Office blocks, clinics and public buildings want to greet visitors and take them to the right room without keeping a member of staff at the door. We need an indoor reception and guide robot. A visitor picks a destination by touch or voice, the robot drives ahead at walking pace, and then it returns to its charging dock by itself. It carries no goods.

It works among people who aren't watching it, on dry, hard floors and thin carpet. It must notice glass walls, low obstacles, stairs and open edges whichever way it moves. Anyone must be able to stop it by hand.

The dock already exists. It supplies 29.2 V at up to 7 A. One sprung contact presses on the robot's front, 72 mm above the floor. The other presses upward from a low tongue, 60 mm further in and 37 mm above the floor.

We are a small robot workshop with a few fitters. There is no money for large moulds, and two people must be able to assemble and lift the robot.

| Target or limit | Value |
|---|---|
| Yearly volume | 200 |
| Cost to build | under 4,500 euro |
| One-off tooling | under 60,000 euro |
| Aisle in which it passes and turns round | 700 mm |
| Screen and stop control, above the floor | 650 to 1,100 mm |
| Mass | under 45 kg |
| Speed | 1 m/s |
| Ramp, driven and held | 1:12 |
| Sills and dips | 8 mm |
| Stop from full speed, level floor | within 0.5 m |
| Push at its top edge, from any side, without falling | 20% of its weight |
| Running time | 6 h |
| Full charge | within 8 h |
| Protection | IP20 |

**Design reasoning**

## What the floor and the visitors ask

I work with 35 kg, or 343 N. A 1:12 ramp pulls back with 29 N. Stopping from 1 m/s within 0.5 m needs at least 1 m/s². I take 1.5 m/s², which needs 53 N and stops the robot in 0.33 m. Climbing and accelerating together need 82 N at the floor. The push target is 69 N at the top edge, and it pulls against the narrow aisle.

## Turning inside 700 mm

Two driven wheels on the middle axis let the robot turn on the spot. The base is a rounded square, 494 mm across, and its corners sweep a circle of 554 mm. That leaves 73 mm a side in the aisle. With the axle 130 mm behind the middle, one pair of castors would do, but the front corners would sweep about 774 mm. So the axle stays central, with four castors at 111 mm to the side and 180 mm fore and aft.

The track is 380 mm, the widest that the skirt covers.

## Keeping the drive wheels on the floor

Four castors bridge a dip, and rigidly mounted drive wheels would then spin. Each wheel therefore sits on a carrier that slides 10 mm up and down on two 10 mm rods. Two springs of 2.55 N/mm, compressed 15 mm, press it down with 76 N. With 33 N of its own weight, each wheel bears 109 N, and the pair carries a little over 60% of the robot. At a friction of 0.7 they can pull 153 N.

Springs alone let the body sway. An anti-roll bar of 5 mm spring wire joins the carriers. Twist alone gives it 2.7 N/mm, and bending softens it further. A wheel in an 8 mm dip loses 8 × (5.1 + 2.7) = 62 N and keeps 47 N. With the body held level, an 8 mm bar, 6.6 times as stiff, would take that wheel's whole load.

## Drive

I buy 165 mm hub motors with their own bearings, encoder and spring-applied brake. A geared motor inboard of each wheel would have 48 mm between the carrier and the battery. Hub motors also leave no gearbox to assemble.

- **Ramp and acceleration:** 82 N × 0.0825 m / 2 = 3.4 N m a wheel, against 5 N m rated and 12 N m peak.
- **Drive wheel on an 8 mm sill:** 109 N × 0.0825 m × 0.43 = 3.9 N m.
- **Both front castors on the sill:** about 67 N of pull, which the grip covers.
- **Speed:** 1 m/s is 116 rpm, and the motor is rated for 180.
- **Thin carpet:** the rated 2 × 5 / 0.0825 = 121 N leaves 39 N for its drag while accelerating up the ramp; the drag is to be measured.
- **Holding:** two brakes of 2 N m, against 2.4 N m on the ramp.

If the robot tips onto one wheel, 343 N act 49 mm outside the rods. That is 8.4 N m a rod, or at most 86 MPa of bending, which hardened shafting bears.

## Seeing round a full circle

A lidar on top would look over chairs and boxes. I put it in an 11 mm slit round the robot, with its beam 226 mm above the floor. Only four 16 mm pillars and the cable trunk cross the slit, and they hide under 30 degrees in all.

Six ultrasonic pairs in the front of the base find glass, and two beside the service opening look for it in reverse. A depth camera under the waist, tilted 20 degrees down, finds what lies below or above the beam. Six infrared sensors watch for edges, four of them tilted outward at the corners.

## Frame

A 5 mm steel bottom plate carries the castor beams and the battery bay, so the heaviest pieces lie low. Four pillars and the four guide rods join it to a 4 mm aluminium deck. Short pillars carry a second deck above the slit. Four 20 × 20 mm aluminium profiles rise from there to two shelves and a slanted head bracket.

The plates are laser-cut and, where needed, bent, and the pillars are turned. New sizes then need no tooling. The wheel carriers are milled, because their bores must be parallel and square to the motor.

## Shells within the tooling money

Moulds for the large covers would use up the 60,000 euro. Instead, seven covers are vacuum-formed from ABS sheet, which needs only cheap tools. Forming asks for draft, generous corners and routed openings, and it leaves an uneven wall. So the lugs that hold the body shells have slots with 3 mm of play in and out.

The base's upright band has no double curve. It is cut flat and draped hot. Small brackets are sintered from PA12. Flat coloured rings are cut from coloured sheet and need no paint.

I spend moulds on two pieces only: the front panel, with its button seat, ribs and bosses, and the deep screen back.

## Screen and stop button

A 10.1 inch touch display faces up to a standing visitor, tilted 18 degrees from level, with its centre at 928 mm and its rear edge at 955 mm. Four microphones and two speakers below it serve the choice by voice, to be tested in a busy hall. The latching stop button has a 40 mm head at 775 mm, on the front.

Pressing it cuts the motor supply and drops the wheel brakes at once. It also tells the motor driver to free the windings, so the stop doesn't hang on the driver.

## Power, dock and cables

The dock's 29.2 V suits eight lithium iron phosphate cells in series. The 25.6 V, 20 Ah pack holds 512 Wh, and at 75 W it runs 6.8 h. At 7 A it fills in 3 h switched off, and in 4 to 5 h while the computers run.

A 150 mm brass strip on the nose and a 70 mm strip beneath it meet the dock's contacts, so the robot may arrive off centre. Each charge input has its own fuse and diodes.

One cable trunk rises at the rear through 35 mm holes. The motor leads hang in loops that follow the suspension.

## Assembly and service

Castors and motors are fastened at the bench. The drive units slide into the bottom plate from the sides, and the lidar deck compresses the springs as it closes the base. Body frame, computers, shells and screen follow, then skirt, battery and hatch. The band goes on last.

It comes off by eight screws with the robot standing, and opens the way to driver and boards. The battery leaves through its hatch, with the robot laid on its back. Hub motors and lidar need the body lifted off.

## Check against the brief

The model that follows lacks the changes asked for below, and each of them holds up its release.

- **Cost and tooling:** not costed. Formed covers, cut sheet and only two moulds serve both. Both have to be worked out for 200 a year, against 4,500 and 60,000 euro.
- **Aisle:** met, 554 mm turning circle; to be worked out again with the wider base and the contact strip.
- **Control heights:** met, 755 to 955 mm, within 650 to 1,100 mm.
- **Mass:** met by estimate, 35 of 45 kg; to be weighed. Two people would lift 17.5 kg each, but the model has no grips for them yet; these have to be worked out.
- **Speed:** met, 1 m/s at 116 of 180 rpm.
- **Ramp:** met, 3.4 of 5 N m driving and 2.4 of 4 N m holding.
- **Sills and dips:** met by calculation, with 10 mm of travel each way; to be tested at 0.3 m/s.
- **Stopping:** met by the motors, 0.33 m; by the button not shown until the brakes' closing time is measured. Supply and brakes drop at once, and the brakes alone need 35 / (2 × 48) = 0.36 m, which leaves them 0.14 s to close. If they waited 1.1 s, a driver that ignored the stop signal would let the robot roll about 1.5 m. Down a ramp they would need about 0.9 m from full speed. So on ramps, which its map marks, the robot must drive down at 0.6 m/s, a limit still to be programmed: 35 × 0.6² / (2 × 19) = 0.33 m, plus the closing time.
- **Stop by hand:** met from the front, with the button at 775 mm. A guided visitor walks behind and can't see it, so the rear needs a second button in the stop loop; its place has to be worked out.
- **Push:** missed. Sideways the body rolls over the near castors, swung outward, until the near wheel, 63 mm further out, is up its 10 mm: 9 degrees. With the centre of mass at an estimated 240 mm, (190 − 38) / 955 = 16%. Fore and aft it is about 16%. The track must grow to at least 440 mm, and the base with it, which leaves only about 43 mm a side in the aisle. Sideways that gives (220 − 26) / 955 = 20%, with nothing to spare, so the centre of mass has to be measured. Pushed obliquely, the robot would still tip over the line from wheel to castor, 188 mm from the middle: under 20% even before it leans. So the castors must stand further out too. How far, still turning within 700 mm, or how much lower the screen must sit, has to be worked out.
- **Running time:** met when new, 6.8 h. A pack that has lost more than 12% of its capacity falls below 6 h and must be replaced; its gauge has to give warning.
- **Charge:** met, 5 h at most, of the 8 h allowed.
- **Dock:** both strips lie at the given places; docking is to be tested.
- **IP20:** missed. The openings round the castors let the 12.5 mm test ball in. Inside are less than 30 V, and the turning head lies about 90 mm in. A 13 mm lidar slit would let the ball in too. At 11 mm it has 1 mm to stray and still stays within 12 mm, but the lidar has to be tested with it. The castors need closed wells, and the skirt must fit closer round the drive wheels; both have to be worked out with the new track and castor places.
- **Edges:** to be tested. On floor that the camera hasn't seen, and in reverse, the robot keeps to 0.2 m/s.

- **Glass and low obstacles:** to be tested ahead, missed in reverse, since the camera faces forward. The robot can turn on the spot instead of backing, but it has to back out of its dock. Behind there are the lidar, the edge sensors, the low speed and two ultrasonic pairs for glass, which the lidar alone could miss; these too are to be tested. What lies below the lidar's beam can still go unseen. So the rear needs a depth camera beside the cable trunk, at extra cost, and its opening, bracket and lead have to be worked out.

There is no contact bumper, and the rigid band takes any knock. A soft contact strip round the base must stop the robot as the button does, yet keep clear of the dock; its thickness comes off the aisle clearance. Its section and height have to be worked out with the dock at hand. From full speed the robot would still push on for over 0.36 m after the touch. So with anything within 1 m ahead it must keep to 0.3 m/s, which isn't programmed yet either and leaves 35 × 0.3² / (2 × 48) = 0.03 m, plus the brakes' closing time.

design.py (build123d, millimetres) builds the pieces and their assembly, and ends with product, the parts list, where each made piece names the folder of its shop programs. Its other words: bodies: what moves as one, the first standing still; joins: how the copies of a body hold; joints: a tree, each at 0 in the pose drawn; holds_by: the pair that keeps a setting, or hand, or load; stops: copies that meet at the end of a range; loops: pins that close a linkage; rolls: how it runs on the floor; springs: their two ends; cables: drawn only; order: each copy with the way it comes from, and how far; show: about six seconds of the product at work; along: threaded on before the wire is fixed; yearly: how many are made in a year; spec: the ratings, loads, sizes and flows of such a product; drives: what moves each axis. Part 1 of 4:

FILE: design.py
"""Indoor reception robot. It faces -y; z is up from the floor."""
import functools
import math

from build123d import *


# ---- Base: a rounded square of four side arcs and four corner arcs
BASE_HALF = 247  # the depth equals the width
SIDE_R = 700
CORNER_R = 150
WALL = 3  # ABS; of a formed shell it is the mean, and the spread goes to the inside
BOND = 0.15  # least glue line; gap-filling methacrylate, which holds PA12 on ABS
MOULD_DRAFT = 1
SEAM = 0.6  # gap between two shells
SKIRT_Z = 38
SKIRT_TOP = 92
SKIRT_DRAFT = 2
SKIRT_R = 22
BAND_TOP = 215
LID_TOP = 221  # leaves a lidar slit of 11: a 12.5 ball stays out
LID_SLOPE = 25
LID_LIP = 6  # reaches down inside the band
LID_DRAFT = 3
LID_PLAY = 2  # between the lip and the band: the forming strays by 1.2 a side, and its wall by 0.5

# ---- Body: a flare from the base's outline to a round waist, and a barrel with a slanted shoulder
RIM_Z = 232
RIM_R = 5
FLARE_Z = 238
FLARE_DECAY = 54  # height over which the flare falls to 1 / e
FLARE_H = 280
BODY_R = 189
WAIST_Z = 589  # the seams' heights are those on the centre line
WAIST_TILT = 23
CRESCENT_Z = 594
CRESCENT_TILT = 18
CRESCENT_T = 2.5
TONGUE_H = 8
TONGUE_T = 2
BARREL_Z = 640
BARREL_POWER = 2.6
CREASE_Z = 849
CREASE_R = 180
HEAD_TILT = 14
SHOULDER_H = 41  # heights on the head are taken along its axis, from the crease
SHOULDER_R = 149
COLLAR_T = 4  # the step between the shoulder and the cap's edging
COLLAR_TOP = SHOULDER_H + 1
SHOULDER_EDGE = COLLAR_TOP - COLLAR_T - 0.4
CAP_R = 145
CAP_TOP = 44
CAP_FLOOR = 35
CAP_DISH_R = (110, 128)
TRIM_W = 2.6
TRIM_PROUD = 0.6

# ---- Front fittings
PANEL_HALF = 56.5
PANEL_KNEE_Z = 665
PANEL_END = 30.5
PANEL_T = 2.5
PANEL_LAP = 11
PANEL_WEB = 2.2  # steps down from the face to the lap
STOP_Z = 775
STOP_Y = -178
STOP_HOLE = 22.3  # IEC 60947-5-1 panel hole
STOP_SEAT_T = 4
STOP_RIBS = [(STOP_Z + 22, -160), (STOP_Z - 22, -167)]  # height, and y of the rear edge
LENS_W = 18
UPPER_LENS_Z = 676
UPPER_LENS_H = 36
UPPER_LENS_Y = -189
UPPER_LENS_T = 5
LOWER_LENS_Z = (325, 419)
LENS_TAP_L = 8
STRIP_T = 1.4
STRIP_BOND = 0.1  # adhesive tape
UPPER_STRIP = [(9, 419.2), (9.3, 450), (12.5, 485)]  # half width, height
LOWER_STRIP = [(24.5, 242), (15, 262), (9.8, 295), (9, 324.8)]
CAMERA_Z = 497
BEZEL = (72, 23)
WINDOW = (62, 16)
WINDOW_T = 1
CAMERA_HOLE = (64, 17)
CAMERA_SLOT = (59, 14)  # behind the window
SONAR_ANGLES = (-51, -17.5, -3.5, 3.5, 17.5, 51, 162.5, -162.5)  # of the band's normal, from straight ahead; the last two look back
SONAR_Z = 165
SONAR_PITCH = 16
SONAR_HOLE = 12
SLEEVE_D = SONAR_HOLE + 0.4  # its wall is squeezed 17%
SLEEVE_FLANGE = 15
SONAR_BODY = (20, 38)
SONAR_FRONT, SONAR_BACK = -5, -17  # of its body, from the band's face
HOLDER_L = 56
HOLDER_RIB = (2, 6)
HOLDER_ARM = (12, 1.6)
HOLDER_BARB = 0.6
DOCK_Z = (52, 91.6)
DOCK_HALF = (108, 85)
DOCK_PROUD = 2
DOCK_TRIM_W = 2
DOCK_TRIM_T = 2
CONTACT_Z = 72
CONTACT_L = 150
CONTACT_W = 8
CONTACT_T = 0.8
CONTACT_PROUD = 0.3  # of the dock panel
CONTACT_TAB = 16
BLADE = (6.3, 8)  # each tab ends as a DIN 46244 blade, 6.3 x 0.8
BLADE_DETENT = (1.65, 4.3)  # its hole, and how far from the tip
CONTACT_HOLE = 9.5
MINUS_L = 70  # the other pole lies under the nose, where the dock's tongue meets it
MINUS_Y = -190
MINUS_CLEAR = 14  # slots in the bottom plate, open to its edge: tab, terminal and lead rise into them with the skirt

# ---- Screen
SCREEN_Z = 928
SCREEN_TILT = 18
SCREEN = (272, 176)
SCREEN_R = 10
BEZEL_T = 4
SCREEN_TRIM_T = 3
SCREEN_T = 16
SCREEN_WALL = 2.2
GLASS = (250, 166, 1.2)
ACTIVE = (217, 136)  # 10.1 inch, 16:10
LCD = (229, 149, 5)
FOOT = (122, 110)
FOOT_T = 2.5
GLASS_BED = (GLASS[0] + 0.5, GLASS[1] + 0.5, GLASS[2] + BOND)
GLASS_BED_R = 2.2
LCD_WINDOW = (232, 152, 3)  # length, width, corner radius
BEZEL_R = 1.5
BEZEL_SCREW_AT = (120.6, 55)  # under the glass
RAIL = (20, 130, 6)
RAIL_PLAY = 0.5  # to the back's wall at its rim; the draft leaves 0.4 at the rail's lower edge
RAIL_LEAD_IN = 1
RAIL_SCREW_AT = (40, -10.5)  # along the side, and under the top face
RAIL_TAP_L = 6

# ---- Chassis
PLATE_Z = SKIRT_Z + WALL
PLATE_T = 5  # one diameter of thread for M5
PLATE_TOP = PLATE_Z + PLATE_T
PLATE_INSET = 26
PILLAR_D = 16
PILLAR_L = 148
PILLAR_AT = (170, 115)
POST_L = 38
POST_AT = (130, 85)
TAP_L = 16
PILOT_L = 21
DECK_T = 4
DECK_Z = PLATE_TOP + PILLAR_L
DECK_TOP = DECK_Z + DECK_T
DECK_INSET = 20
BODY_DECK_Z = DECK_TOP + POST_L
BODY_DECK_TOP = BODY_DECK_Z + DECK_T
BODY_DECK_R = 182
TRUNK_Y = 150
TRUNK_HOLE = 35
RIB_T = 5
BAND_RIB_W = 45
EAR_X = BASE_HALF - WALL - 0.2  # an ear of the lidar deck lies behind each side seam of the band
EAR_W = 32
EAR_Z = 110
BAND_SCREW_Y = 9
BAND_SCREW_Z = (120, 175)
STIFFENER_W = 18
STIFFENER_Z = 94
FLARE_RIB_T = 4
FLARE_RIB_R = BODY_DECK_R + 1
FLARE_RIB_INSET = 6.5  # from the shell's outer face: it clears the undrawn 5 mm sheet and 1.2 of forming scatter
FLARE_BEAD_H = 3
FLARE_PIN_D, FLARE_PIN_R, FLARE_PIN_ANGLE = 8, 172, 50
FLARE_PIN_HOLE = FLARE_PIN_D + 0.5
FLARE_FOOT_W = 20
PEG_D, PEG_HOLE = 4, 4.3
PEG_R = (192, 206)
LID_SCREW_AT = (155, 140)
SKIRT_SCREW_AT = [(50, 205), (190, 135)]
SHELL_TAB_Z = (525, 615)
SERVICE_Z = 135
SERVICE_Y = 235
SERVICE_HOLE = (160, 40)
SERVICE_SCREW_AT = (35, 195)
SERVICE_PARTS = {"switch": (-59, 23), "fuse": (-29, 15), "socket": (-2, 16.2), "network": (28, 20.2), "release": (59, 23)}  # place, panel hole
VENT = (90, 6)
VENT_Z = 770
VENT_PITCH = 14
VENTS = 5

# ---- Drive wheels and suspension
TYRE_D = 165  # 6.5 inch hub motor
TYRE_W = 45
TRACK = 380  # the widest that the skirt covers
AXLE_Z = TYRE_D / 2
HUB_PCD = 36  # four M6
HUB_PILOT = 20
HUB_MID = 35  # from the flange to the middle of the tyre
HUB_BEARINGS = (11, 46)  # two 6003-2RS
HUB_SLOTS = 27
HUB_POLES = 30
WHEEL_HOLE = (58, 170)
TRAVEL = 10
CARRIER_W = 28
CARRIER_L = 164
CARRIER_R = 4
CARRIER_H = 58
ROD_X = TRACK / 2 - HUB_MID - CARRIER_W / 2
ROD_Y = 45
ROD_D = 10
ROD_HOLE = 6.2  # drilled in a jig, so that the wheels stand square
BUSH_D, BUSH_L = 19, 55  # LM10LUU linear ball bush
BUSH_SEAT = BUSH_D + 0.03  # room for retaining compound
BUFFER_D, BUFFER_T = 22, 4
BUFFER_BORE = ROD_D - 0.6
CARRIER_Z = PLATE_TOP + BUFFER_T + TRAVEL
CARRIER_TOP = CARRIER_Z + CARRIER_H
GUIDE_D = 14
GUIDE_FLANGE = (22, 3)
GUIDE_L = DECK_Z - CARRIER_TOP - TRAVEL
SPRING_OD, SPRING_WIRE, SPRING_COILS = 19, 2, 13
SPRING_L = DECK_Z - GUIDE_FLANGE[1] - CARRIER_TOP
SPRING_FREE = 88  # 2.5 N/mm and 38 N each: with their own weight, the drive wheels carry 60% of the robot
# The anti-roll bar checks the body's lean, but is softer than a wheel's springs, so that each wheel follows the floor by itself
ROLL_D = 5  # spring wire, EN 10270-1
ROLL_Y = 160
ROLL_ARM = 92
ROLL_ARM_X = 108
ROLL_BEND = 4 * ROLL_D
ROLL_TIP = 2 * ROLL_D  # the straight end that carries a roller
ROLL_END = ROLL_ARM_X + ROLL_BEND + ROLL_TIP
ROLL_END_PLAY = 0.5
ROLLER_D, ROLLER_L = 8, 8  # sintered bronze bush, ISO 2795
ROLLER_PLAY = 0.3  # the roller tilts as the bar twists
ROLLER_SLOT = (ROLLER_D + 3, ROLLER_D + ROLLER_PLAY, ROLL_END + ROLL_END_PLAY - ROD_X + CARRIER_W / 2)  # in the carrier: length, height, depth
BLOCK = (12, 36, 9)  # half of a bearing of the bar
BLOCK_X = 80
BLOCK_BORE = ROLL_D + 0.3
BLOCK_PITCH = 24

# ---- Castors
CASTOR_AT = (111, 180)
BALL_D = 50
TRAIL = 16
CASTOR_H = 66
CASTOR_STEM = (8, 15)  # M8
CASTOR_HEX = (13, 6)  # across flats and high
CASTOR_HOLE = 85
BEAM_T = 3
BEAM_HALF = 140
BEAM_Y = (106, 135, 208)  # heel, riser and toe
BEAM_SCREW_X = (89, 130)  # the inner ones hold the bay's walls too
BEAM_SCREW_Y = 120

# ---- Battery, boards and sensors
BATTERY = (150, 200, 115)
BATTERY_KEY = (4, 10)  # a rib on one side: it enters the bay one way round only
BATTERY_GRIP = (100, 60, 28)  # a well in its underside, with a bar across
BATTERY_PLUG = (28, 10, 12)  # on its top: it mates as the battery goes home
BATTERY_PLUG_X = 30
RECEPTACLE = (36, 18, 18)
RECEPTACLE_FLANGE = (62, 22, 3)
RECEPTACLE_PITCH = 50
BRACKET_T = 2
BAY = (BATTERY[0] + 3, BATTERY[1] + 3)  # open below
PAD = (140, 20, 8)
PAD_SQUEEZE = 2.5  # 31%: both pads lift the battery against the straps with about 220 N
BATTERY_Z = PLATE_Z + PAD[2] - PAD_SQUEEZE
HATCH = (196, 212)
HATCH_R = 8
HATCH_GAP = 2
HATCH_SCREW_AT = (89, 85)
BAY_WALL_Y = BAY[1] / 2 + BRACKET_T
BAY_WALL_TOP = 165
BAY_WALL_HALF = 100
BAY_WALL_TOE = 129
STRAP_HALF = 100
STRAP_H = BATTERY_Z + BATTERY[2] - PLATE_TOP
STRAP_W = 36
STRAP_SCREW_AT = (92, 50)
DRIVER = (150, 96, 28)
DRIVER_FLANGE = 4
DRIVER_Z = 118  # it slides off its studs over the castor beam
DRIVER_PITCH = (136, 82)
PCB_T = 1.6
POWER_BOARD = (200, 86)
POWER_Z = 118
CONTROL_BOARD = (150, 60)
CONTROL_Y = -172
BOARD_EDGE = 5  # from a board's edge to its screws
STANDOFF_L = 10
LIGHT_BOARD_W = 20
LIGHT_PITCH = {"upper": 54, "lower": 116}
UPPER_LIGHT_Y = -176
LOWER_LIGHT_Y = -173
LIDAR_Y = -115
LIDAR_PITCH = 60
LIDAR_BASE_H = 17
LIDAR_D = 72
CLIFF_ANGLES = (0, 180)  # of the base's normal, from straight ahead; these two sensors look straight down
CLIFF_INSET = 38
CORNER_CLIFF_ANGLE = 50  # four more look outward from brackets, at the floor ahead and outboard of each castor
CLIFF_TILT = 35
CLIFF_BRACKET_T = 3
CLIFF_KNEE = 52  # the bracket's bend, from the base's outline
CLIFF_RISE = 17  # from the bend to the sensor
CLIFF_SEAT = (48, 18)
CLIFF_FOOT = (24, 18)
CLIFF_FOOT_SCREW_AT = (6, 12)  # aside, and from the bend
CLIFF_NOTCH = (28, 36)  # in the bottom plate: its width, and its depth from the base's outline
CLIFF = (27, 11, 12)
CLIFF_EAR_T = 2
CLIFF_PITCH = 37
CLIFF_WINDOW = (24, 8)
DOCK_SOCKET = (20, 14, 16)
DOCK_SOCKET_AT = (92, -183)  # on the front beam, where a hand reaches it while the band is off
DOCK_SOCKET_PITCH = 30
DOCK_SOCKET_EAR_T = 2
FLAG = (9.5, 13, 4.5)  # an insulated flag terminal: across the blade, along it, thick
FLAG_DIMPLE = 0.35
FLAG_BARREL = 10  # from the blade's middle to where the lead leaves
FAN_PITCH = 50
FAN_HOLE = 57

# ---- Upper frame
UPRIGHT = 20  # 20 x 20 profile, slot 6
UPRIGHT_L = 580
UPRIGHT_AT = (70, 120)
UPRIGHT_TOP = BODY_DECK_TOP + UPRIGHT_L
SHELF_T = 3
SHELF_Z = {"lower": 480, "upper": 690}
SHELF_R = {"lower": 178, "upper": 140}
SHELF_HALF = 105
SHELF_SCREW_DROP = 24
SHELF_PLAY = 0.1  # between each flange and its uprights
SLOT_NUT_L = 16  # a flange's ears are as high
PIN_D, PIN_L = 3, 20  # spring pins: nut and flange stand on them
PIN_DROP = SHELF_SCREW_DROP + (SLOT_NUT_L + PIN_D) / 2
LUG_T = 4
LUG_SLOT = (10, 7)  # under a captive washer: 3 of play in and out, for a wall of 2 to 5 and 1 of forming scatter, and 1.5 sideways
LUG_WASHER = (12, 1)
WAIST_LUG_R = 166
WAIST_LUG_ANGLE = 20
HEAD_LUG_R = 134
HEAD_LUG_ANGLE = 30
HOOK_ANGLE = 25
HEAD_TOP = CAP_FLOOR - WALL
HEAD_LEG_Y = 102
NECK_SCREW_AT = (42, 32)
NECK_HOLE = 30
HEAD_BRACKET_R = 144
HEAD_BRACKET_HALF = 84
MIC_Y = -82  # ahead of the screen's foot, facing the visitor
MIC_PITCH = 35
MIC_SCREW_X = 70
MIC_PORT = 3
MIC_BOOT = (7, 3.6)  # passes the bracket, and is squeezed 17% against the cap
SPEAKER = (52, 36)  # a closed box
SPEAKER_AT = (86, 25)  # they sound upward, under the screen's overhang
SPEAKER_PITCH = 42
SPEAKER_HOLE = 40
GRILLE = {0: 1, 8: 6, 16: 12}  # radius: holes
CAMERA = (64, 20, 22)
CAMERA_BACK = (-159, 508)
CAMERA_TILT = 20  # it sees the floor from 0.5 m ahead of the skirt, and up to 9 degrees above level
CAMERA_CLEAR_Z = 512
CAMERA_PITCH = 45
CAMERA_SCREW_AT = (20, -105)
# size, place on the shelf, pitch of the screws
NAVIGATOR = ((140, 110, 46), (0, 10), (110, 80))
COMPUTER = ((120, 90, 28), (-48, 10), (96, 66))
ROUTER = ((80, 70, 24), (68, 10), (56, 46))

# ---- Fasteners and plugs
# Every screw that goes into metal has a locking patch (DIN 267-28); the nuts of castors, driver and receptacle lock themselves.
CLEAR = {2: 2.4, 3: 3.4, 4: 4.5, 5: 5.5, 6: 6.6, 8: 8.5}
SUNK_HEAD = {2: 4.48, 3: 6.72}  # ISO 10642
SINK = {2: 4.7, 3: 6.8}
CLINCH_HOLE = 5.4
STANDOFF_HOLE = 4.2
STUD_HOLE = 4
SADDLE_HOLE = 4.8
KEEPER_L = 20  # the lid's standoffs
PLUG = {"signal": (8, 6, 6), "power": (14, 8, 8)}  # width, height, depth in the socket
PLUG_OUT = 8
PLUG_GRIP = 0.04  # a socket is so much narrower than its plug

UP = (Align.CENTER, Align.CENTER, Align.MIN)
DOWN = (Align.CENTER, Align.CENTER, Align.MAX)
FAR = 600


def sin(degrees):
    return math.sin(math.radians(degrees))


def cos(degrees):
    return math.cos(math.radians(degrees))


def tan(degrees):
    return math.tan(math.radians(degrees))


def slanted(z, tilt):
    """A plane through the centre line at z, rising toward the rear."""
    return Plane((0, 0, z), x_dir=(1, 0, 0), z_dir=(0, -sin(tilt), cos(tilt)))


def corners(x, y):
    return [(x, y), (-x, y), (-x, -y), (x, -y)]


def both_ends(places):
    return [*places, *((-x, -y) for x, y in places)]


def quarters(angle):
    return [angle, 180 - angle, 180 + angle, -angle]


HEAD = slanted(CREASE_Z, HEAD_TILT)
SCREEN_PLANE = slanted(SCREEN_Z, SCREEN_TILT)
FOOT_Y = CAP_FLOOR * tan(HEAD_TILT)  # the screen's foot stands on the centre line
NECK_SCREWS = [(x, FOOT_Y + y) for x, y in corners(*NECK_SCREW_AT)]
SIDE_CENTRE = SIDE_R - BASE_HALF
CORNER_CENTRE = (math.sqrt(2 * (SIDE_R - CORNER_R) ** 2 - SIDE_CENTRE**2) - SIDE_CENTRE) / 2
SIDE_SPAN = math.degrees(math.asin(CORNER_CENTRE / (SIDE_R - CORNER_R)))


# ================================================================ Outer bodies

def on_plan(angle, inset=0.0):
    """The point of the base's outline whose normal lies at this angle from straight ahead."""
    side = 90 * round(angle / 90)
    if abs(angle - side) <= SIDE_SPAN:
        x, y, r = -SIDE_CENTRE * sin(side), SIDE_CENTRE * cos(side), SIDE_R
    else:
        x, y, r = math.copysign(CORNER_CENTRE, sin(angle)), -math.copysign(CORNER_CENTRE, cos(angle)), CORNER_R
    return x + (r - inset) * sin(angle), y - (r - inset) * cos(angle)


def on_band(angle, z, inset=0.0):
    """A plane on the band, its z along the outward normal and its y upright."""
    return Plane((*on_plan(angle, inset), z), x_dir=(cos(angle), sin(angle), 0), z_dir=(sin(angle), -cos(angle), 0))


def plan(inset=0.0, z=0.0):
    with BuildSketch(Plane.XY.offset(z)) as outline:
        with BuildLine():
            for side in range(0, 360, 90):
                ThreePointArc(*(on_plan(side + a, inset) for a in (-SIDE_SPAN, 0, SIDE_SPAN)))
                ThreePointArc(*(on_plan(side + a, inset) for a in (SIDE_SPAN, 45, 90 - SIDE_SPAN)))
        make_face()
    return outline.sketch


def flare_radius(angle, z, inset=0.0):
    """The lower shell's distance from the centre line; the inset is taken square to its surface."""
    def outer(angle, z):
        a = abs((angle + 45) % 90 - 45)
        x, y = on_plan(SIDE_SPAN)
        along, across, r = (-SIDE_CENTRE * cos(a), SIDE_CENTRE * sin(a), SIDE_R) if tan(a) < x / -y else (CORNER_CENTRE * (cos(a) + sin(a)), CORNER_CENTRE * (cos(a) - sin(a)), CORNER_R)
        rise = z - FLARE_Z
        share = math.exp(-rise / FLARE_DECAY) * max(1 - (rise / FLARE_H) ** 4, 0) ** 2
        return BODY_R + share * (along + math.sqrt(r**2 - across**2) - BODY_R)

    r = outer(angle, z)
    upward = outer(angle, z + 0.5) - outer(angle, z - 0.5)
    around = (outer(angle + 0.5, z) - outer(angle - 0.5, z)) / math.radians(1) / r
    return r - inset * math.sqrt(1 + upward**2 + around**2)


@functools.cache
def lower_body(inset=0.0, bottom=RIM_Z, rows=25):
    with BuildPart() as flare:
        for z in (FLARE_Z + 20 * k for k in range(-1, rows - 1)):
            points = [Vector(-sin(a), cos(a)) * flare_radius(a, z, inset) for a in range(0, 360, 9)]
            with BuildSketch(Plane.XY.offset(z)):
                with BuildLine():
                    add(Edge.make_spline(points, periodic=True, parameters=list(range(len(points) + 1))))
                make_face()
        loft()
        extrude(plan(inset, bottom), FAR, dir=(0, 0, 1), mode=Mode.INTERSECT)
        fillet([e for e in flare.edges() if all(abs((e @ t).Z - FLARE_Z) < 3 for t in (0, 0.5, 1))], RIM_R - inset)
    return flare.part


def shoulder_radius(h, inset=0.0):
    slope = (CREASE_R - SHOULDER_R) / SHOULDER_H
    return CREASE_R - slope * h - inset * math.hypot(1, slope)


@functools.cache
def upper_body(inset=0.0, top=SHOULDER_H, below=330, above=60):
    rise = CREASE_Z - BARREL_Z
    with BuildPart() as barrel:
        for z in range(CREASE_Z - below, CREASE_Z + above + 1, 30):
            share = max((z - BARREL_Z) / rise, 0) ** BARREL_POWER
            across = BODY_R - inset - share * (BODY_R - CREASE_R)
            along = (BODY_R - inset - share * (BODY_R - CREASE_R * cos(HEAD_TILT))) / cos(HEAD_TILT)
            points = [Vector(-across * sin(a), along * cos(a)) for a in range(0, 360, 12)]
            with BuildSketch(slanted(z, HEAD_TILT)):
                with BuildLine():
                    add(Edge.make_spline(points, periodic=True, parameters=list(range(len(points) + 1))))
                make_face()
        loft()
        with Locations(HEAD.offset(top)):
            tall = below + top + 30
            Cone(shoulder_radius(top - tall, inset), shoulder_radius(top, inset), tall, rotation=(0, 0, 90), align=DOWN, mode=Mode.INTERSECT)
    return barrel.part


@functools.cache
def skirt_body(inset=0.0, top=SKIRT_TOP):
    with BuildPart() as tub:
        extrude(plan(inset - (top - SKIRT_TOP) * tan(SKIRT_DRAFT), top), top - SKIRT_Z - inset, dir=(0, 0, -1), taper=SKIRT_DRAFT)
        fillet(tub.edges().group_by(Axis.Z)[0], SKIRT_R - inset)
    return tub.part


def lid_body(inset=0.0, bottom=BAND_TOP - LID_LIP):
    knee = BAND_TOP + 1 - inset * tan((90 - LID_DRAFT - LID_SLOPE) / 2)
    edge = WALL + LID_PLAY + inset + (knee - BAND_TOP + LID_LIP) * tan(LID_DRAFT)
    with BuildPart() as lid:
        extrude(plan(edge, knee), knee - bottom, dir=(0, 0, -1), taper=-LID_DRAFT)
        extrude(plan(edge, knee), LID_TOP - inset - knee, dir=(0, 0, 1), taper=90 - LID_SLOPE)
        fillet([e for e in lid.edges() if abs((e @ 0.5).Z - knee) < 0.01], WALL + 0.5 - inset)
    return lid.part


def half(front):
    """The cutting plane of a shell's half; what lies on its normal's side stays."""
    return Plane((0, -SEAM / 2 if front else SEAM / 2, 0), z_dir=(0, -1 if front else 1, 0))


def from_front(sketch):
    """What a sketch, drawn as seen from the front, covers of the robot's front half."""
    with BuildPart() as prism:
        extrude(Plane.XZ.offset(60) * sketch, 220, dir=(0, -1, 0))
    return prism.part


def panel_outline(grow=0.0):
    with BuildSketch() as outline:
        with BuildLine():
            x = PANEL_HALF + grow
            Polyline((-x, PANEL_KNEE_Z), (-x, SCREEN_Z), (x, SCREEN_Z), (x, PANEL_KNEE_Z))
            EllipticalCenterArc((0, PANEL_KNEE_Z), x, PANEL_END + grow, start_angle=180, arc_size=180)
        make_face()
    return outline.sketch


def dock_outline(shrink=0.0):
    with BuildSketch() as outline:
        Polygon((-DOCK_HALF[0], DOCK_Z[0]), (DOCK_HALF[0], DOCK_Z[0]), (DOCK_HALF[1], DOCK_Z[1]), (-DOCK_HALF[1], DOCK_Z[1]), align=None)
        fillet(outline.vertices(), 7)
        if shrink:
            offset(amount=-shrink)
    return outline.sketch


def slots(size, heights):
    with BuildSketch() as openings:
        with Locations(*((0, z) for z in heights)):
            SlotOverall(*size)
    return openings.sketch


def lens_slot():
    with BuildSketch() as opening:
        with Locations((0, sum(LOWER_LENS_Z) / 2)):
            RectangleRounded(LENS_W + 0.4, LOWER_LENS_Z[1] - LOWER_LENS_Z[0] + 8.4, 4)
    return opening.sketch


def bent(points, t, radii):
    """The section of a bent sheet: its middle line through these corners, with an inner radius at each bend."""
    points = [Vector(p) for p in points]
    ways = [(b - a).normalized() for a, b in zip(points, points[1:])]
    lefts = [Vector(-w.Y, w.X) for w in ways]
    mitres = [lefts[0], *((a + b) / (1 + a.dot(b)) for a, b in zip(lefts, lefts[1:])), lefts[-1]]
    left, right = ([p + m * (side * t / 2) for p, m in zip(points, mitres)] for side in (1, -1))
    with BuildSketch() as section:
        Polygon(*right, *reversed(left), align=None)
        for k, r in enumerate(radii, 1):
            inner, outer = (left, right) if ways[k - 1].cross(ways[k]).Z > 0 else (right, left)
            fillet(section.vertices().sort_by_distance(inner[k])[0], r)
            fillet(section.vertices().sort_by_distance(outer[k])[0], r + t)
    return section.sketch


# ================================================================ Formed shells

SONARS = [on_band(a, SONAR_Z) for a in SONAR_ANGLES]
SONAR_HEADS = [sonar.location * Pos(0, y) for sonar in SONARS for y in (SONAR_PITCH / 2, -SONAR_PITCH / 2)]
MIDDLE_CLIFFS = [Pos(on_plan(a, CLIFF_INSET)) * Rot(0, 0, a) for a in CLIFF_ANGLES]
CORNER_CLIFFS = [Pos(on_plan(a)) * Rot(0, 0, a) for a in quarters(CORNER_CLIFF_ANGLE)]  # on the outline, with y inward
CLIFF_WEB = Plane((0, CLIFF_KNEE, PLATE_TOP + CLIFF_BRACKET_T / 2), x_dir=(1, 0, 0), z_dir=(0, sin(CLIFF_TILT), cos(CLIFF_TILT)))
CLIFF_FACE = Plane(CLIFF_WEB.location * Pos(0, -CLIFF_RISE, CLIFF_BRACKET_T / 2))
CLIFFS = [*(Pos(0, 0, PLATE_TOP) * middle for middle in MIDDLE_CLIFFS), *(corner * CLIFF_FACE.location for corner in CORNER_CLIFFS)]
CONTACT_HOLES = [(s * (CONTACT_L - CONTACT_T) / 2, CONTACT_Z) for s in (1, -1)]
MINUS_HOLES = [(s * (MINUS_L - CONTACT_T) / 2, MINUS_Y) for s in (1, -1)]
SKIRT_SCREWS = [p for at in SKIRT_SCREW_AT for p in corners(*at)]
BAND_SCREW_X = math.sqrt(SIDE_R**2 - BAND_SCREW_Y**2) - SIDE_CENTRE
BAND_SCREWS = [Plane((s * BAND_SCREW_X, y, z), z_dir=(s, 0, 0)).location for s in (1, -1) for y in (BAND_SCREW_Y, -BAND_SCREW_Y) for z in BAND_SCREW_Z]
SKIRT_RELIEFS = [*corners(ROD_X, ROD_Y), *corners(*PILLAR_AT), *(p for x in BEAM_SCREW_X for p in corners(x, BEAM_SCREW_Y))]
SKIRT_WINDOW = (CLIFF_WINDOW[0] + 4, CLIFF_WINDOW[1] + 4)
SKIRT_WINDOWS = [*MIDDLE_CLIFFS, *(corner * Pos(0, CLIFF_FACE.origin.Y - (CLIFF_FACE.origin.Z - SKIRT_Z - WALL / 2) * tan(CLIFF_TILT)) for corner in CORNER_CLIFFS)]
HATCH_HOLE = (HATCH[0] + 2 * HATCH_GAP, HATCH[1] + 2 * HATCH_GAP, HATCH_R + HATCH_GAP)
RELIEF_D = 12
WHEEL_HOLE_X = TRACK / 2 - 1
WHEEL_HOLE_R = 12
VENT_HEIGHTS = [VENT_Z + VENT_PITCH * k for k in range(VENTS)]
LID_HOLES = [((0, LIDAR_Y), LIDAR_D + 6), ((0, TRUNK_Y), TRUNK_HOLE), *((p, PILLAR_D + 2) for p in corners(*POST_AT))]
MIC_PORTS = [(MIC_PITCH * (k - 1.5), MIC_Y) for k in range(4)]
MIC_SCREWS = [(s * MIC_SCREW_X, MIC_Y) for s in (1, -1)]
SPEAKER_PLACES = [(s * SPEAKER_AT[0], SPEAKER_AT[1]) for s in (1, -1)]
GRILLES = [(x + r * cos(360 * k / count), y + r * sin(360 * k / count)) for x, y in SPEAKER_PLACES for r, count in GRILLE.items() for k in range(count)]
CAP_HOLES = [*((p, CLEAR[4]) for p in NECK_SCREWS + GRILLES), *((p, MIC_PORT) for p in MIC_PORTS)]


def floor_openings(outward, window, places):
    """For the drive wheels, run on so far outward; for the castors; and for the cliff sensors."""
    with BuildSketch() as openings:
        with Locations(*both_ends([(WHEEL_HOLE_X + outward / 2, 0)])):
            RectangleRounded(WHEEL_HOLE[0] + outward, WHEEL_HOLE[1], WHEEL_HOLE_R)
        with Locations(*corners(*CASTOR_AT)):
            Circle(CASTOR_HOLE / 2)
        with Locations(*places):
            SlotOverall(*window)
    return openings.sketch


def make_skirt():
    with BuildPart() as skirt:
        add(skirt_body())
        add(skirt_body(WALL, SKIRT_TOP + 1), mode=Mode.SUBTRACT)
        extrude(floor_openings(0, SKIRT_WINDOW, SKIRT_WINDOWS), SKIRT_TOP, mode=Mode.SUBTRACT)
        with BuildSketch():
            with Locations(*SKIRT_SCREWS):
                Circle(CLEAR[4] / 2)
            with Locations(*SKIRT_RELIEFS):
                Circle(RELIEF_D / 2)
            with Locations(*MINUS_HOLES):
                Circle(CONTACT_HOLE / 2)
            RectangleRounded(*HATCH_HOLE)
        extrude(amount=SKIRT_TOP, mode=Mode.SUBTRACT)
        with BuildSketch(Plane.XZ.offset(BASE_HALF)):  # for the strip's tabs
            with Locations(*CONTACT_HOLES):
                Circle(CONTACT_HOLE / 2)
        extrude(amount=-20, mode=Mode.SUBTRACT)
    return skirt.part


def band_screws(front):
    return [place for place in BAND_SCREWS if (place.position.Y < 0) == front]


def make_band(front):
    with BuildPart() as band:
        extrude(plan(0, SKIRT_TOP + SEAM), BAND_TOP - SKIRT_TOP - SEAM, dir=(0, 0, 1))
        extrude(plan(WALL), FAR, dir=(0, 0, 1), mode=Mode.SUBTRACT)
        split(bisect_by=half(front))  # side seams
        with Locations(*band_screws(front)):
            CounterSinkHole(CLEAR[3] / 2, SINK[3] / 2, WALL + 1, 90)
        with Locations(*(head for head in SONAR_HEADS if (head.position.Y < 0) == front)):
            Cylinder(SONAR_HOLE / 2, 4 * WALL, mode=Mode.SUBTRACT)
        if not front:
            add(Rot(0, 0, 180) * from_front(slots(SERVICE_HOLE, [SERVICE_Z])), mode=Mode.SUBTRACT)
    return band.part


def make_base_lid():
    with BuildPart() as lid:
        add(lid_body())
        add(lid_body(WALL, BAND_TOP - 2 * LID_LIP), mode=Mode.SUBTRACT)
        with BuildSketch():
            for at, d in LID_HOLES:
                with Locations(at):
                    Circle(d / 2)
            with Locations(*corners(*LID_SCREW_AT)):
                Circle(CLEAR[4] / 2)
        extrude(amount=FAR, mode=Mode.SUBTRACT)
    return lid.part


def make_lower_shell(front):
    with BuildPart() as shell:
        with Locations(Rot(0, 0, 180 if front else 0)):
            add(lower_body())
            add(lower_body(WALL, RIM_Z - 5), mode=Mode.SUBTRACT)
        split(bisect_by=slanted(WAIST_Z, WAIST_TILT), keep=Keep.BOTTOM)
        split(bisect_by=half(front))  # side seams
        if front:
            add(from_front(slots(CAMERA_HOLE, [CAMERA_Z]) + lens_slot()), mode=Mode.SUBTRACT)
    return shell.part


def upper_seam(front):
    return slanted(CRESCENT_Z, CRESCENT_TILT if front else WAIST_TILT)


def make_upper_shell(front):
    with BuildPart() as shell:
        add(upper_body(0, SHOULDER_EDGE))
        add(upper_body(WALL, SHOULDER_H + 5), mode=Mode.SUBTRACT)
        split(bisect_by=upper_seam(front))
        split(bisect_by=half(front))  # side seams
        if front:
            add(from_front(panel_outline(TRIM_W + 3 * BOND)), mode=Mode.SUBTRACT)
        else:  # air outlet
            add(Rot(0, 0, 180) * from_front(slots(VENT, VENT_HEIGHTS)), mode=Mode.SUBTRACT)
    return shell.part


def cap_line(drop=0.0):
    """The cap's section from its centre to its edge, so far under its top face."""
    shift = drop * math.tan(math.atan2(CAP_TOP - CAP_FLOOR, CAP_DISH_R[1] - CAP_DISH_R[0]) / 2)
    return [(0, CAP_FLOOR - drop), (CAP_DISH_R[0] + shift, CAP_FLOOR - drop), (CAP_DISH_R[1] + shift, CAP_TOP - drop), (CAP_R, CAP_TOP - drop)]


def make_top_cap():
    with BuildPart() as cap:
        with BuildSketch(Plane.XZ):
            Polygon(*cap_line(WALL), *reversed(cap_line()), align=None)
        revolve(axis=Axis.Z)
        with BuildSketch():  # screws, microphones, speakers and the screen's cable
            for at, d in [*CAP_HOLES, ((0, FOOT_Y), NECK_HOLE)]:
                with Locations(at):
                    Circle(d / 2)
        extrude(amount=CAP_TOP, mode=Mode.SUBTRACT)
    return cap.part


# ================================================================ Trims and fittings

def rolled(r, t, front, lower, upper, floor=0):
    """A strip rolled round half of the body between two slanted planes; its edges are square to its faces."""
    with BuildPart() as former:
        Cylinder(r, 2 * FAR, rotation=(0, 0, 90 if front else -90), align=UP)
        split(bisect_by=lower)
        split(bisect_by=upper, keep=Keep.BOTTOM)
        split(bisect_by=half(front))
        split(bisect_by=Plane.XY.offset(floor))
    with BuildPart() as strip:
        thicken(former.faces().filter_by(GeomType.CYLINDER)[0], t)
    return strip.part


def make_waist_band(front):
    """Lies behind the edges of the lower and the upper shell, and clears the camera."""
    return rolled(BODY_R - WALL - BOND - TONGUE_T, TONGUE_T, front, slanted(WAIST_Z, WAIST_TILT).offset(-TONGUE_H), upper_seam(front).offset(TONGUE_H), CAMERA_CLEAR_Z)


def make_crescent():
    return rolled(BODY_R - WALL, CRESCENT_T, True, slanted(WAIST_Z, WAIST_TILT).offset(2 * BOND), upper_seam(True).offset(-1))


def make_front_panel():
    face, lap = from_front(panel_outline()), from_front(panel_outline(PANEL_LAP))
    seat = Plane.XZ.offset(-STOP_Y).location * Pos(0, STOP_Z)
    lens_bed = Plane.XZ.offset(-UPPER_LENS_Y - UPPER_LENS_T - BOND).location * Pos(0, UPPER_LENS_Z)
    bosses = [Plane.XZ.offset(-UPPER_LIGHT_Y).location * Pos(0, UPPER_LENS_Z + s * LIGHT_PITCH["upper"] / 2) for s in (1, -1)]
    lean = 20 * tan(MOULD_DRAFT)
    with BuildPart() as behind:  # stop button's seat and ribs, lens pocket and the light board's bosses
        with Locations(seat * Pos(0, 0, -STOP_SEAT_T)):
            Cone(18, 18 + lean, 20, align=UP)
        with BuildSketch(Plane(lens_bed).offset(-1.5)):
            RectangleRounded(LENS_W + 5, UPPER_LENS_H + 5, 4)
        extrude(amount=20, taper=-MOULD_DRAFT)
        with Locations(*bosses):
            Cone(3.2, 3.2 + lean, 20, align=UP)
        for z, y in STOP_RIBS:
            with BuildSketch(Plane.XZ.offset(-y)):
                with Locations((0, z)):
                    Rectangle(2 * PANEL_HALF - 4, 1.2)
            extrude(amount=20, taper=-0.6)
        add(upper_body(PANEL_T / 2), mode=Mode.INTERSECT)
    with BuildPart() as panel:
        add(upper_body(0, CAP_TOP) & face)
        add(upper_body(WALL + BOND, SHOULDER_EDGE - 1) & lap)  # bonded behind the shell, in a jig that holds both faces flush
        add(upper_body(WALL + BOND + 2, CAP_TOP + 5), mode=Mode.SUBTRACT)
        add(upper_body(PANEL_T, CAP_TOP + 5) & from_front(panel_outline(-PANEL_WEB)), mode=Mode.SUBTRACT)
        add(behind.part)
        with Locations(HEAD.offset(SHOULDER_H)):
            Cylinder(CAP_R + 0.3, 30, mode=Mode.SUBTRACT)
        with Locations(seat):
            Cylinder(16, STOP_SEAT_T - 1, align=DOWN)
            Cone(15.5, 15.5 + lean, 20, align=UP, mode=Mode.SUBTRACT)
            Cylinder(STOP_HOLE / 2, 30, mode=Mode.SUBTRACT)
        with Locations(*bosses):
            Cone(1.18, 1.08, 8.5, align=UP, mode=Mode.SUBTRACT)
        with BuildSketch(Plane(lens_bed)):
            RectangleRounded(LENS_W + 0.6, UPPER_LENS_H + 0.6, 2.3)
        extrude(amount=10, taper=-MOULD_DRAFT, mode=Mode.SUBTRACT)
        with Locations(lens_bed):
            Box(LENS_W - 3, UPPER_LENS_H - 3, 10, mode=Mode.SUBTRACT)
    return panel.part


def make_panel_trim():
    """Edging that covers the joint between the panel and the shell's routed edge."""
    with BuildPart() as trim:
        add(upper_body(-TRIM_PROUD, CAP_TOP + 1) & from_front(panel_outline(BOND + TRIM_W) - panel_outline(BOND)))
        add(upper_body(WALL + BOND - STRIP_BOND, CAP_TOP + 5), mode=Mode.SUBTRACT)  # taped to the panel's lap
        with Locations(HEAD.offset(SHOULDER_H)):
            Cylinder(CAP_R + 0.3, 30, mode=Mode.SUBTRACT)
    return trim.part


def cap_ring(r, z):
    """Lies round the cap's routed edge, open over the panel."""
    with BuildSketch(Plane.XY.offset(z)) as ring:
        Circle(r)
        Circle(CAP_R + BOND, mode=Mode.SUBTRACT)
        Rectangle(2 * (PANEL_HALF + TRIM_W + 3 * BOND), FAR, align=(Align.CENTER, Align.MAX), mode=Mode.SUBTRACT)
    return ring.sketch


def make_cap_trim():
    with BuildPart() as trim:
        extrude(cap_ring(CAP_R + BOND + TRIM_W, COLLAR_TOP), WALL)
    return trim.part


def make_cap_collar():
    with BuildPart() as collar:
        extrude(cap_ring(SHOULDER_R, COLLAR_TOP), -COLLAR_T)
    return collar.part


def make_centre_strip(upper):
    line = UPPER_STRIP if upper else LOWER_STRIP
    with BuildSketch() as outline:
        with BuildLine():
            for side in (1, -1):
                Spline(*((side * x, z) for x, z in line))
            for x, z in (line[0], line[-1]):
                Line((-x, z), (x, z))
        make_face()
    with BuildPart() as strip:
        add(lower_body(-BOND - STRIP_T) & from_front(outline.sketch))
        add(lower_body(-STRIP_BOND), mode=Mode.SUBTRACT)
    return strip.part


def make_upper_lens():
    with BuildPart() as lens:
        with BuildSketch():
            RectangleRounded(LENS_W, UPPER_LENS_H, 2)
        extrude(amount=UPPER_LENS_T)
    return lens.part


LOWER_LIGHT_Z = sum(LOWER_LENS_Z) / 2


def make_lower_lens():
    """Stands through the shell; its ears are bonded behind it and carry the light board."""
    low, high = LOWER_LENS_Z
    ear = LIGHT_PITCH["lower"] / 2 + 6
    bottom, top = LOWER_LIGHT_Z - ear, LOWER_LIGHT_Z + ear

    def along(z0, z1, inset):
        return [(-flare_radius(0, z, inset), z) for z in (z0, (z0 + z1) / 2, z1)]

    face = along(low, high, -BOND - STRIP_T)
    lower_ear, upper_ear, back = along(bottom, low, WALL + 0.35), along(high, top, WALL + 0.35), along(bottom + 12, top - 12, WALL + 5)
    with BuildPart() as lens:
        with BuildSketch(Plane.YZ):
            with BuildLine():
                for arc in (face, lower_ear, upper_ear, back):
                    ThreePointArc(*arc)
                Line(lower_ear[-1], face[0])
                Line(face[-1], upper_ear[0])
                Polyline(lower_ear[0], (LOWER_LIGHT_Y, bottom), (LOWER_LIGHT_Y, bottom + 12), back[0])
                Polyline(upper_ear[-1], (LOWER_LIGHT_Y, top), (LOWER_LIGHT_Y, top - 12), back[-1])
            make_face()
        extrude(amount=LENS_W / 2, both=True)
        with BuildSketch(Plane.XZ.offset(-LOWER_LIGHT_Y)):  # M3
            with Locations(*((0, LOWER_LIGHT_Z + s * LIGHT_PITCH["lower"] / 2) for s in (1, -1))):
                Circle(1.5)
        extrude(amount=LENS_TAP_L, mode=Mode.SUBTRACT)
    return lens.part


BEZEL_Y = -BODY_R - 2


def make_camera_bezel():
    with BuildPart() as bezel:
        with BuildSketch(Plane.XZ.offset(-BEZEL_Y)):
            add(slots(BEZEL, [CAMERA_Z]))
        extrude(amount=-10)
        fillet(bezel.edges().group_by(Axis.Y)[0], 1.2)
        Cylinder(BODY_R + 0.2, FAR, align=UP, mode=Mode.SUBTRACT)
        with BuildSketch(Plane.XZ.offset(-BEZEL_Y - 1)):  # spigot in the shell
            add(slots((CAMERA_HOLE[0] - 0.5, CAMERA_HOLE[1] - 0.5), [CAMERA_Z]))
        extrude(amount=-4)
        with BuildSketch(Plane.XZ.offset(-BEZEL_Y)):
            add(slots((WINDOW[0] + 0.6, WINDOW[1] + 0.6), [CAMERA_Z]))
        extrude(amount=-1, mode=Mode.SUBTRACT)
        add(from_front(slots(CAMERA_SLOT, [CAMERA_Z])), mode=Mode.SUBTRACT)
    return bezel.part


def make_camera_window():
    with BuildPart() as window:
        with BuildSketch():
            SlotOverall(*WINDOW)
        extrude(amount=WINDOW_T)
    return window.part


CONTACT_R = SIDE_R + DOCK_PROUD + CONTACT_PROUD - CONTACT_T  # of the strips' back
CONTACT_X = (CONTACT_L - CONTACT_T) / 2
CONTACT_ANGLE = math.degrees(math.asin((CONTACT_X - 4) / (CONTACT_R + CONTACT_T / 2)))
CONTACT_APEX = SIDE_CENTRE - (CONTACT_R + CONTACT_T / 2) / cos(CONTACT_ANGLE)
CONTACT_KNEE = CONTACT_APEX + CONTACT_X * tan(CONTACT_ANGLE)
CONTACT_LINE = [(-CONTACT_X, CONTACT_KNEE + CONTACT_TAB), (-CONTACT_X, CONTACT_KNEE), (0, CONTACT_APEX), (CONTACT_X, CONTACT_KNEE), (CONTACT_X, CONTACT_KNEE + CONTACT_TAB)]
PLUS_TIPS = Plane((0, CONTACT_KNEE + CONTACT_TAB, 0), x_dir=(0, 0, -1), z_dir=(1, 0, 0))  # x across the blades, y toward their tips
MINUS_TIPS = Plane((0, 0, CONTACT_TAB), x_dir=(0, -1, 0), z_dir=(-1, 0, 0))

def make_dock_panel():
    with BuildPart() as panel:
        extrude(plan(-DOCK_PROUD), SKIRT_TOP, dir=(0, 0, 1))
        add(from_front(dock_outline(DOCK_TRIM_W + BOND)), mode=Mode.INTERSECT)
        add(skirt_body(-BOND, SKIRT_TOP + 1), mode=Mode.SUBTRACT)
        with BuildSketch(Plane.XY.offset(CONTACT_Z)):  # the strip's bed, with a slot for each tab
            Rectangle(CONTACT_L + 0.6, FAR)
            with Locations((0, SIDE_CENTRE)):
                Circle(CONTACT_R - 0.1, mode=Mode.SUBTRACT)
            with GridLocations(CONTACT_L - 2.4, 0, 2, 1):
                Rectangle(3, FAR)
        extrude(amount=CONTACT_W / 2 + 0.2, both=True, mode=Mode.SUBTRACT)
    return panel.part


def make_dock_trim():
    """Edging round the dock panel, rolled to the base's side arc and drawn about that arc's centre."""
    with BuildPart() as former:
        Cylinder(SIDE_R + BOND, BAND_TOP, align=UP)
        extrude(Plane.XZ.offset(FAR) * (dock_outline() - dock_outline(DOCK_TRIM_W)), FAR, dir=(0, -1, 0), mode=Mode.INTERSECT)
    with BuildPart() as trim:
        thicken(next(f for f in former.faces().filter_by(GeomType.CYLINDER) if f.inner_wires()), DOCK_TRIM_T)
    return trim.part


def blade_waste():
    """What is cut from the end of a tab to leave the blade, with its lead-in and its detent."""
    x, length = BLADE[0] / 2, BLADE[1]
    with BuildSketch() as waste:
        Polygon((x, -length), (CONTACT_W, -length), (CONTACT_W, 0), (x - 1, 0), (x, -1), align=None)
        mirror(about=Plane.YZ)
        with Locations((0, -BLADE_DETENT[1])):
            Circle(BLADE_DETENT[0] / 2)
    return waste.sketch


def make_plus_strip():
    with BuildPart() as strip:
        extrude(bent(CONTACT_LINE, CONTACT_T, [CONTACT_T, CONTACT_R, CONTACT_T]), CONTACT_W / 2, both=True)
        extrude(PLUS_TIPS * blade_waste(), CONTACT_L, both=True, mode=Mode.SUBTRACT)
    return strip.part


def make_minus_strip():
    """Drawn from its bonded face; both tabs stand up through the skirt."""
    x, z = MINUS_HOLES[0][0], -CONTACT_T / 2
    with BuildPart() as strip:
        extrude(Plane.XZ * bent([(-x, CONTACT_TAB), (-x, z), (x, z), (x, CONTACT_TAB)], CONTACT_T, [CONTACT_T] * 2), CONTACT_W / 2, both=True)
        extrude(MINUS_TIPS * blade_waste(), MINUS_L, both=True, mode=Mode.SUBTRACT)
    return strip.part


# ================================================================ Screen, drawn from its top face

def screen_outline(inset=0.0, z=0.0):
    with BuildSketch(Plane.XY.offset(z)) as outline:
        RectangleRounded(SCREEN[0] - 2 * inset, SCREEN[1] - 2 * inset, max(SCREEN_R - inset, 2))
    return outline.sketch


FOOT_PLANE = Plane(SCREEN_PLANE.location.inverse() * HEAD.offset(CAP_FLOOR).location)
BACK_TOP = -BEZEL_T - SCREEN_TRIM_T
BEZEL_SCREWS = corners(*BEZEL_SCREW_AT)
RAIL_X = SCREEN[0] / 2 - SCREEN_WALL - RAIL_PLAY  # its outer face
RAIL_SCREWS = [Rot(0, 0, turn) * Plane((SCREEN[0] / 2, s * RAIL_SCREW_AT[0], RAIL_SCREW_AT[1]), z_dir=(1, 0, 0)).location for turn in (0, 180) for s in (1, -1)]
BACK_HOLES = [*((p, CLEAR[4]) for p in NECK_SCREWS), ((0, FOOT_Y), NECK_HOLE - 6)]


def screen_plate():
    """The plan of bezel and frame."""
    with BuildSketch() as plate:
        add(screen_outline())
        RectangleRounded(*LCD_WINDOW, mode=Mode.SUBTRACT)
        with Locations(*BEZEL_SCREWS):
            Circle(CLEAR[3] / 2, mode=Mode.SUBTRACT)
    return plate.sketch


def make_screen_bezel():
    with BuildPart() as bezel:
        extrude(screen_plate(), -BEZEL_T)
        fillet(bezel.faces().sort_by(Axis.Z)[-1].outer_wire().edges(), BEZEL_R)
        with BuildSketch():
            RectangleRounded(*GLASS_BED[:2], GLASS_BED_R)
        extrude(amount=-GLASS_BED[2], mode=Mode.SUBTRACT)
        with Locations(*((x, y, -GLASS_BED[2]) for x, y in BEZEL_SCREWS)):
            CounterSinkHole(CLEAR[3] / 2, SINK[3] / 2, counter_sink_angle=90)
    return bezel.part


def make_screen_trim():
    """Middle frame between bezel and back."""
    with BuildPart() as trim:
        extrude(screen_plate(), SCREEN_TRIM_T)
    return trim.part


def make_screen_rail():
    """Screwed under bezel and frame. Two screws through each side of the back, driven only until flush, pin the display in it."""
    with BuildPart() as rail:
        with Locations((RAIL_X, 0, BACK_TOP)):
            Box(*RAIL, align=(Align.MAX, Align.CENTER, Align.MAX))
        chamfer(rail.edges().filter_by(Axis.Y).group_by(Axis.Z)[0].sort_by(Axis.X)[-1], RAIL_LEAD_IN)
        with Locations(*((x, y, BACK_TOP) for x, y in BEZEL_SCREWS if x > 0)):
            Hole(1.5, RAIL[2])  # M3
        with Locations(*(at * Pos(0, 0, RAIL_X - SCREEN[0] / 2) for at in RAIL_SCREWS[:2])):
            Hole(1, RAIL_TAP_L)  # M2
            Hole(0.8, RAIL_TAP_L + 1.5)
    return rail.part


def screen_tub():
    """The screen's back as it leaves the mould."""
    def foot(inset, lift):
        with BuildSketch(FOOT_PLANE.offset(lift)) as outline:
            with Locations((0, FOOT_Y)):
                RectangleRounded(FOOT[0] - 2 * inset, FOOT[1] - 2 * inset, 4)
        return outline.sketch

    with BuildPart() as hollow:
        extrude(screen_outline(SCREEN_WALL, BACK_TOP), -SCREEN_T - BACK_TOP + SCREEN_WALL, taper=MOULD_DRAFT)
        loft([screen_outline(5.5, -SCREEN_T + SCREEN_WALL), foot(1, FOOT_T)], ruled=True)
    with BuildPart() as tub:
        extrude(screen_outline(0, BACK_TOP), -SCREEN_T - BACK_TOP, taper=MOULD_DRAFT)
        fillet(tub.edges().group_by(Axis.Z)[0], 2)
        loft([screen_outline(5, -SCREEN_T), foot(0, 0)], ruled=True)
        add(hollow.part, mode=Mode.SUBTRACT)
    return tub.part


def make_screen_back():
    with BuildPart() as back:
        add(screen_tub())
        with Locations(*RAIL_SCREWS):
            CounterSinkHole(CLEAR[2] / 2, SINK[2] / 2, SCREEN_WALL + 1, 90)
        with BuildSketch(FOOT_PLANE):
            for at, d in BACK_HOLES:
                with Locations(at):
                    Circle(d / 2)
        extrude(amount=10, both=True, mode=Mode.SUBTRACT)
    return back.part


# ================================================================ What holds the shells

# A formed shell is exact only on its outer face and its routed edges, and the bonding jig holds it by these.
# The flare rib, which the jig places, stands clear of the wall in a thick bead of adhesive. Lugs, tabs, hooks and waist bands
# lie on the wall wherever it is: the jig gives them only their height and angle, and the lugs' slots take up the rest.
FLARE_FEET = [Rot(0, 0, a) for a in quarters(FLARE_PIN_ANGLE)]


def holes(*groups):
    """A sketch of round holes: each group is a diameter and its places."""
    with BuildSketch() as pattern:
        for d, places in groups:
            with Locations(*places):
                Circle(d / 2)
    return pattern.sketch


def make_band_rib():
    """Keeps the band's outline, and lies on the lidar deck."""
    with BuildPart() as rib:
        extrude(plan(WALL + BOND) - plan(WALL + BAND_RIB_W), RIB_T, dir=(0, 0, 1))
        split(bisect_by=Plane.XZ.offset(2))
    return rib.part


def make_band_stiffener():
    """Backs the front band's lower edge against knocks."""
    with BuildPart() as stiffener:
        extrude(plan(WALL + BOND) - plan(WALL + STIFFENER_W), RIB_T, dir=(0, 0, 1))
        split(bisect_by=Plane.XZ.offset(2))
    return stiffener.part


def make_sonar_holder():
    """Bonded behind the band, round the sleeves' flanges. The sonar's body lies between its ribs, and its two arms snap behind it."""
    bed, catch, side = SONAR_FRONT + 0.1, SONAR_BACK - 0.1, SONAR_BODY[1] / 2
    inner, outer, wide = side + 0.3, side + 0.3 + HOLDER_ARM[1], SONAR_BODY[0] + 0.6
    with BuildPart() as holder:
        with BuildSketch(Plane.XY.offset(bed)):
            RectangleRounded(wide + 2 * HOLDER_RIB[0], HOLDER_L, 3)
            SlotCenterToCenter(SONAR_PITCH, SLEEVE_FLANGE + 0.4, rotation=90, mode=Mode.SUBTRACT)
        extrude(amount=WALL)
        with Locations((0, 0, -CORNER_R)):
            Cylinder(CORNER_R - WALL - BOND, FAR, rotation=(90, 0, 0), mode=Mode.INTERSECT)
        with Locations((0, 0, bed)), GridLocations(wide + HOLDER_RIB[0], 0, 2, 1):
            Box(HOLDER_RIB[0], HOLDER_L - 6, HOLDER_RIB[1], align=DOWN)
        with BuildSketch(Plane.YZ):
            Polygon((inner, bed), (inner, catch), (side - HOLDER_BARB, catch), (side - HOLDER_BARB, catch - 0.6), (inner, catch - 3), (outer, catch - 3), (outer, bed), align=None)
            mirror(about=Plane.YZ)
        extrude(amount=HOLDER_ARM[0] / 2, both=True)
    return holder.part


def make_flare_rib():
    """Closes the flare from below, round the body deck, and is the ceiling of the lidar slit."""
    with BuildPart() as rib:
        with BuildSketch():
            add(plan(FLARE_RIB_INSET))
            Circle(FLARE_RIB_R, mode=Mode.SUBTRACT)
            with Locations(*FLARE_FEET), Locations(*((r, 0) for r in PEG_R)):
                Circle(PEG_HOLE / 2, mode=Mode.SUBTRACT)
        extrude(amount=FLARE_RIB_T, dir=(0, 0, 1))
        split(bisect_by=Plane.XZ.offset(2))
    return rib.part


def make_flare_bead():
    """Elastic adhesive, gunned between the rib and the shell: 3.5 thick on the mean wall, and from 0.3 to 5.7 as wall and size stray."""
    with BuildPart() as bead:
        extrude(plan(WALL + BOND) - plan(FLARE_RIB_INSET), FLARE_BEAD_H, dir=(0, 0, 1))
        split(bisect_by=Plane.XZ.offset(2))
    return bead.part


def make_flare_foot():
    """Pegged and bonded on the flare rib. Its pin drops into the body deck, which it clears by 1: the waist lugs alone set the shell's height."""
    toe, knee, heel, under = FLARE_PIN_R - 7, FLARE_RIB_R + 1, PEG_R[1] + 8, DECK_T + 1
    with BuildPart() as foot:
        with BuildSketch(Plane.XZ):
            Polygon((knee, 0), (heel, 0), (heel, 3), (PEG_R[0], under + LUG_T), (toe, under + LUG_T), (toe, under), (knee, under), align=None)
        extrude(amount=FLARE_FOOT_W / 2, both=True)
        with Locations((FLARE_PIN_R, 0)):
            Cylinder(FLARE_PIN_D / 2, under, align=UP)
            Cone(FLARE_PIN_D / 4, FLARE_PIN_D / 2, 3, align=DOWN)
        with Locations(*((r, 0) for r in PEG_R)):
            Cylinder(PEG_D / 2, FLARE_RIB_T - 0.5, align=DOWN)
    return foot.part


INNER_R = BODY_R - WALL - BOND


def make_shell_tab():
    """Laps a side seam from inside."""
    with BuildPart() as tab:
        with BuildSketch(Plane.XZ.rotated((0, 0, -4))):
            Polygon((INNER_R - 2.4, 0), (INNER_R, 0), (INNER_R, 38), (INNER_R - 1, 40), (INNER_R - 2.4, 40), align=None)
        revolve(axis=Axis.Z, revolution_arc=8)
    return tab.part


def make_shell_hook():
    """Reaches down behind the waist band's tongue."""
    finger = INNER_R - TONGUE_T - 0.5
    with BuildPart() as hook:
        with BuildSketch(Plane.XZ.rotated((0, 0, -2.5))):
            Polygon((finger - 2, 0), (finger - 1, 0), (finger, 2), (finger, 14), (INNER_R, 14), (INNER_R, 34), (finger, 34), (finger - 2, 24), align=None)
        revolve(axis=Axis.Z, revolution_arc=5)
    return hook.part


def lug_slot(r):
    with BuildSketch() as slot:
        with Locations((r, 0)):
            SlotOverall(*LUG_SLOT)
    return slot.sketch


def make_waist_lug():
    heel = WAIST_LUG_R - 10
    with BuildPart() as lug:
        with BuildSketch(Plane.XZ.rotated((0, 0, -4.5))):
            Polygon((heel, 0), (INNER_R, 0), (INNER_R, 26), (INNER_R - 3, 26), (heel, LUG_T), align=None)
        revolve(axis=Axis.Z, revolution_arc=9)
        with Locations((INNER_R - 3, 0, LUG_T)):
            Box(40, 20, 30, align=(Align.MAX, Align.CENTER, Align.MIN), mode=Mode.SUBTRACT)
        extrude(lug_slot(WAIST_LUG_R), LUG_T, mode=Mode.SUBTRACT)
    return lug.part


def make_head_lug():
    """Its top is flush with the shell's routed edge."""
    def wall(h, inset):
        return shoulder_radius(HEAD_TOP + h, WALL + BOND + inset), h

    heel, top = HEAD_LUG_R - 10, SHOULDER_EDGE - HEAD_TOP
    with BuildPart() as lug:
        with BuildSketch(Plane.XZ.rotated((0, 0, -6))):
            Polygon((heel, 0), wall(0, 3), wall(-18, 3), wall(-18, 0), wall(top, 0), wall(top, 3), wall(LUG_T, 3), (heel, LUG_T), align=None)
        revolve(axis=Axis.Z, revolution_arc=12)
        extrude(lug_slot(HEAD_LUG_R), LUG_T, mode=Mode.SUBTRACT)
    return lug.part


# ================================================================ Chassis

WALL_SCREWS, BEAM_SCREWS = ([(x, BEAM_SCREW_Y), (-x, BEAM_SCREW_Y)] for x in BEAM_SCREW_X)
SERVICE_SCREWS = [(s * SERVICE_SCREW_AT[0], SERVICE_SCREW_AT[1]) for s in (1, -1)]
LIDAR_SCREWS = [(x, LIDAR_Y + y) for x, y in corners(LIDAR_PITCH / 2, LIDAR_PITCH / 2)]
CLIFF_EARS = both_ends([(CLIFF_PITCH / 2, 0)])
CLIFF_FOOT_SCREWS = [(s * CLIFF_FOOT_SCREW_AT[0], CLIFF_KNEE + CLIFF_FOOT_SCREW_AT[1]) for s in (1, -1)]
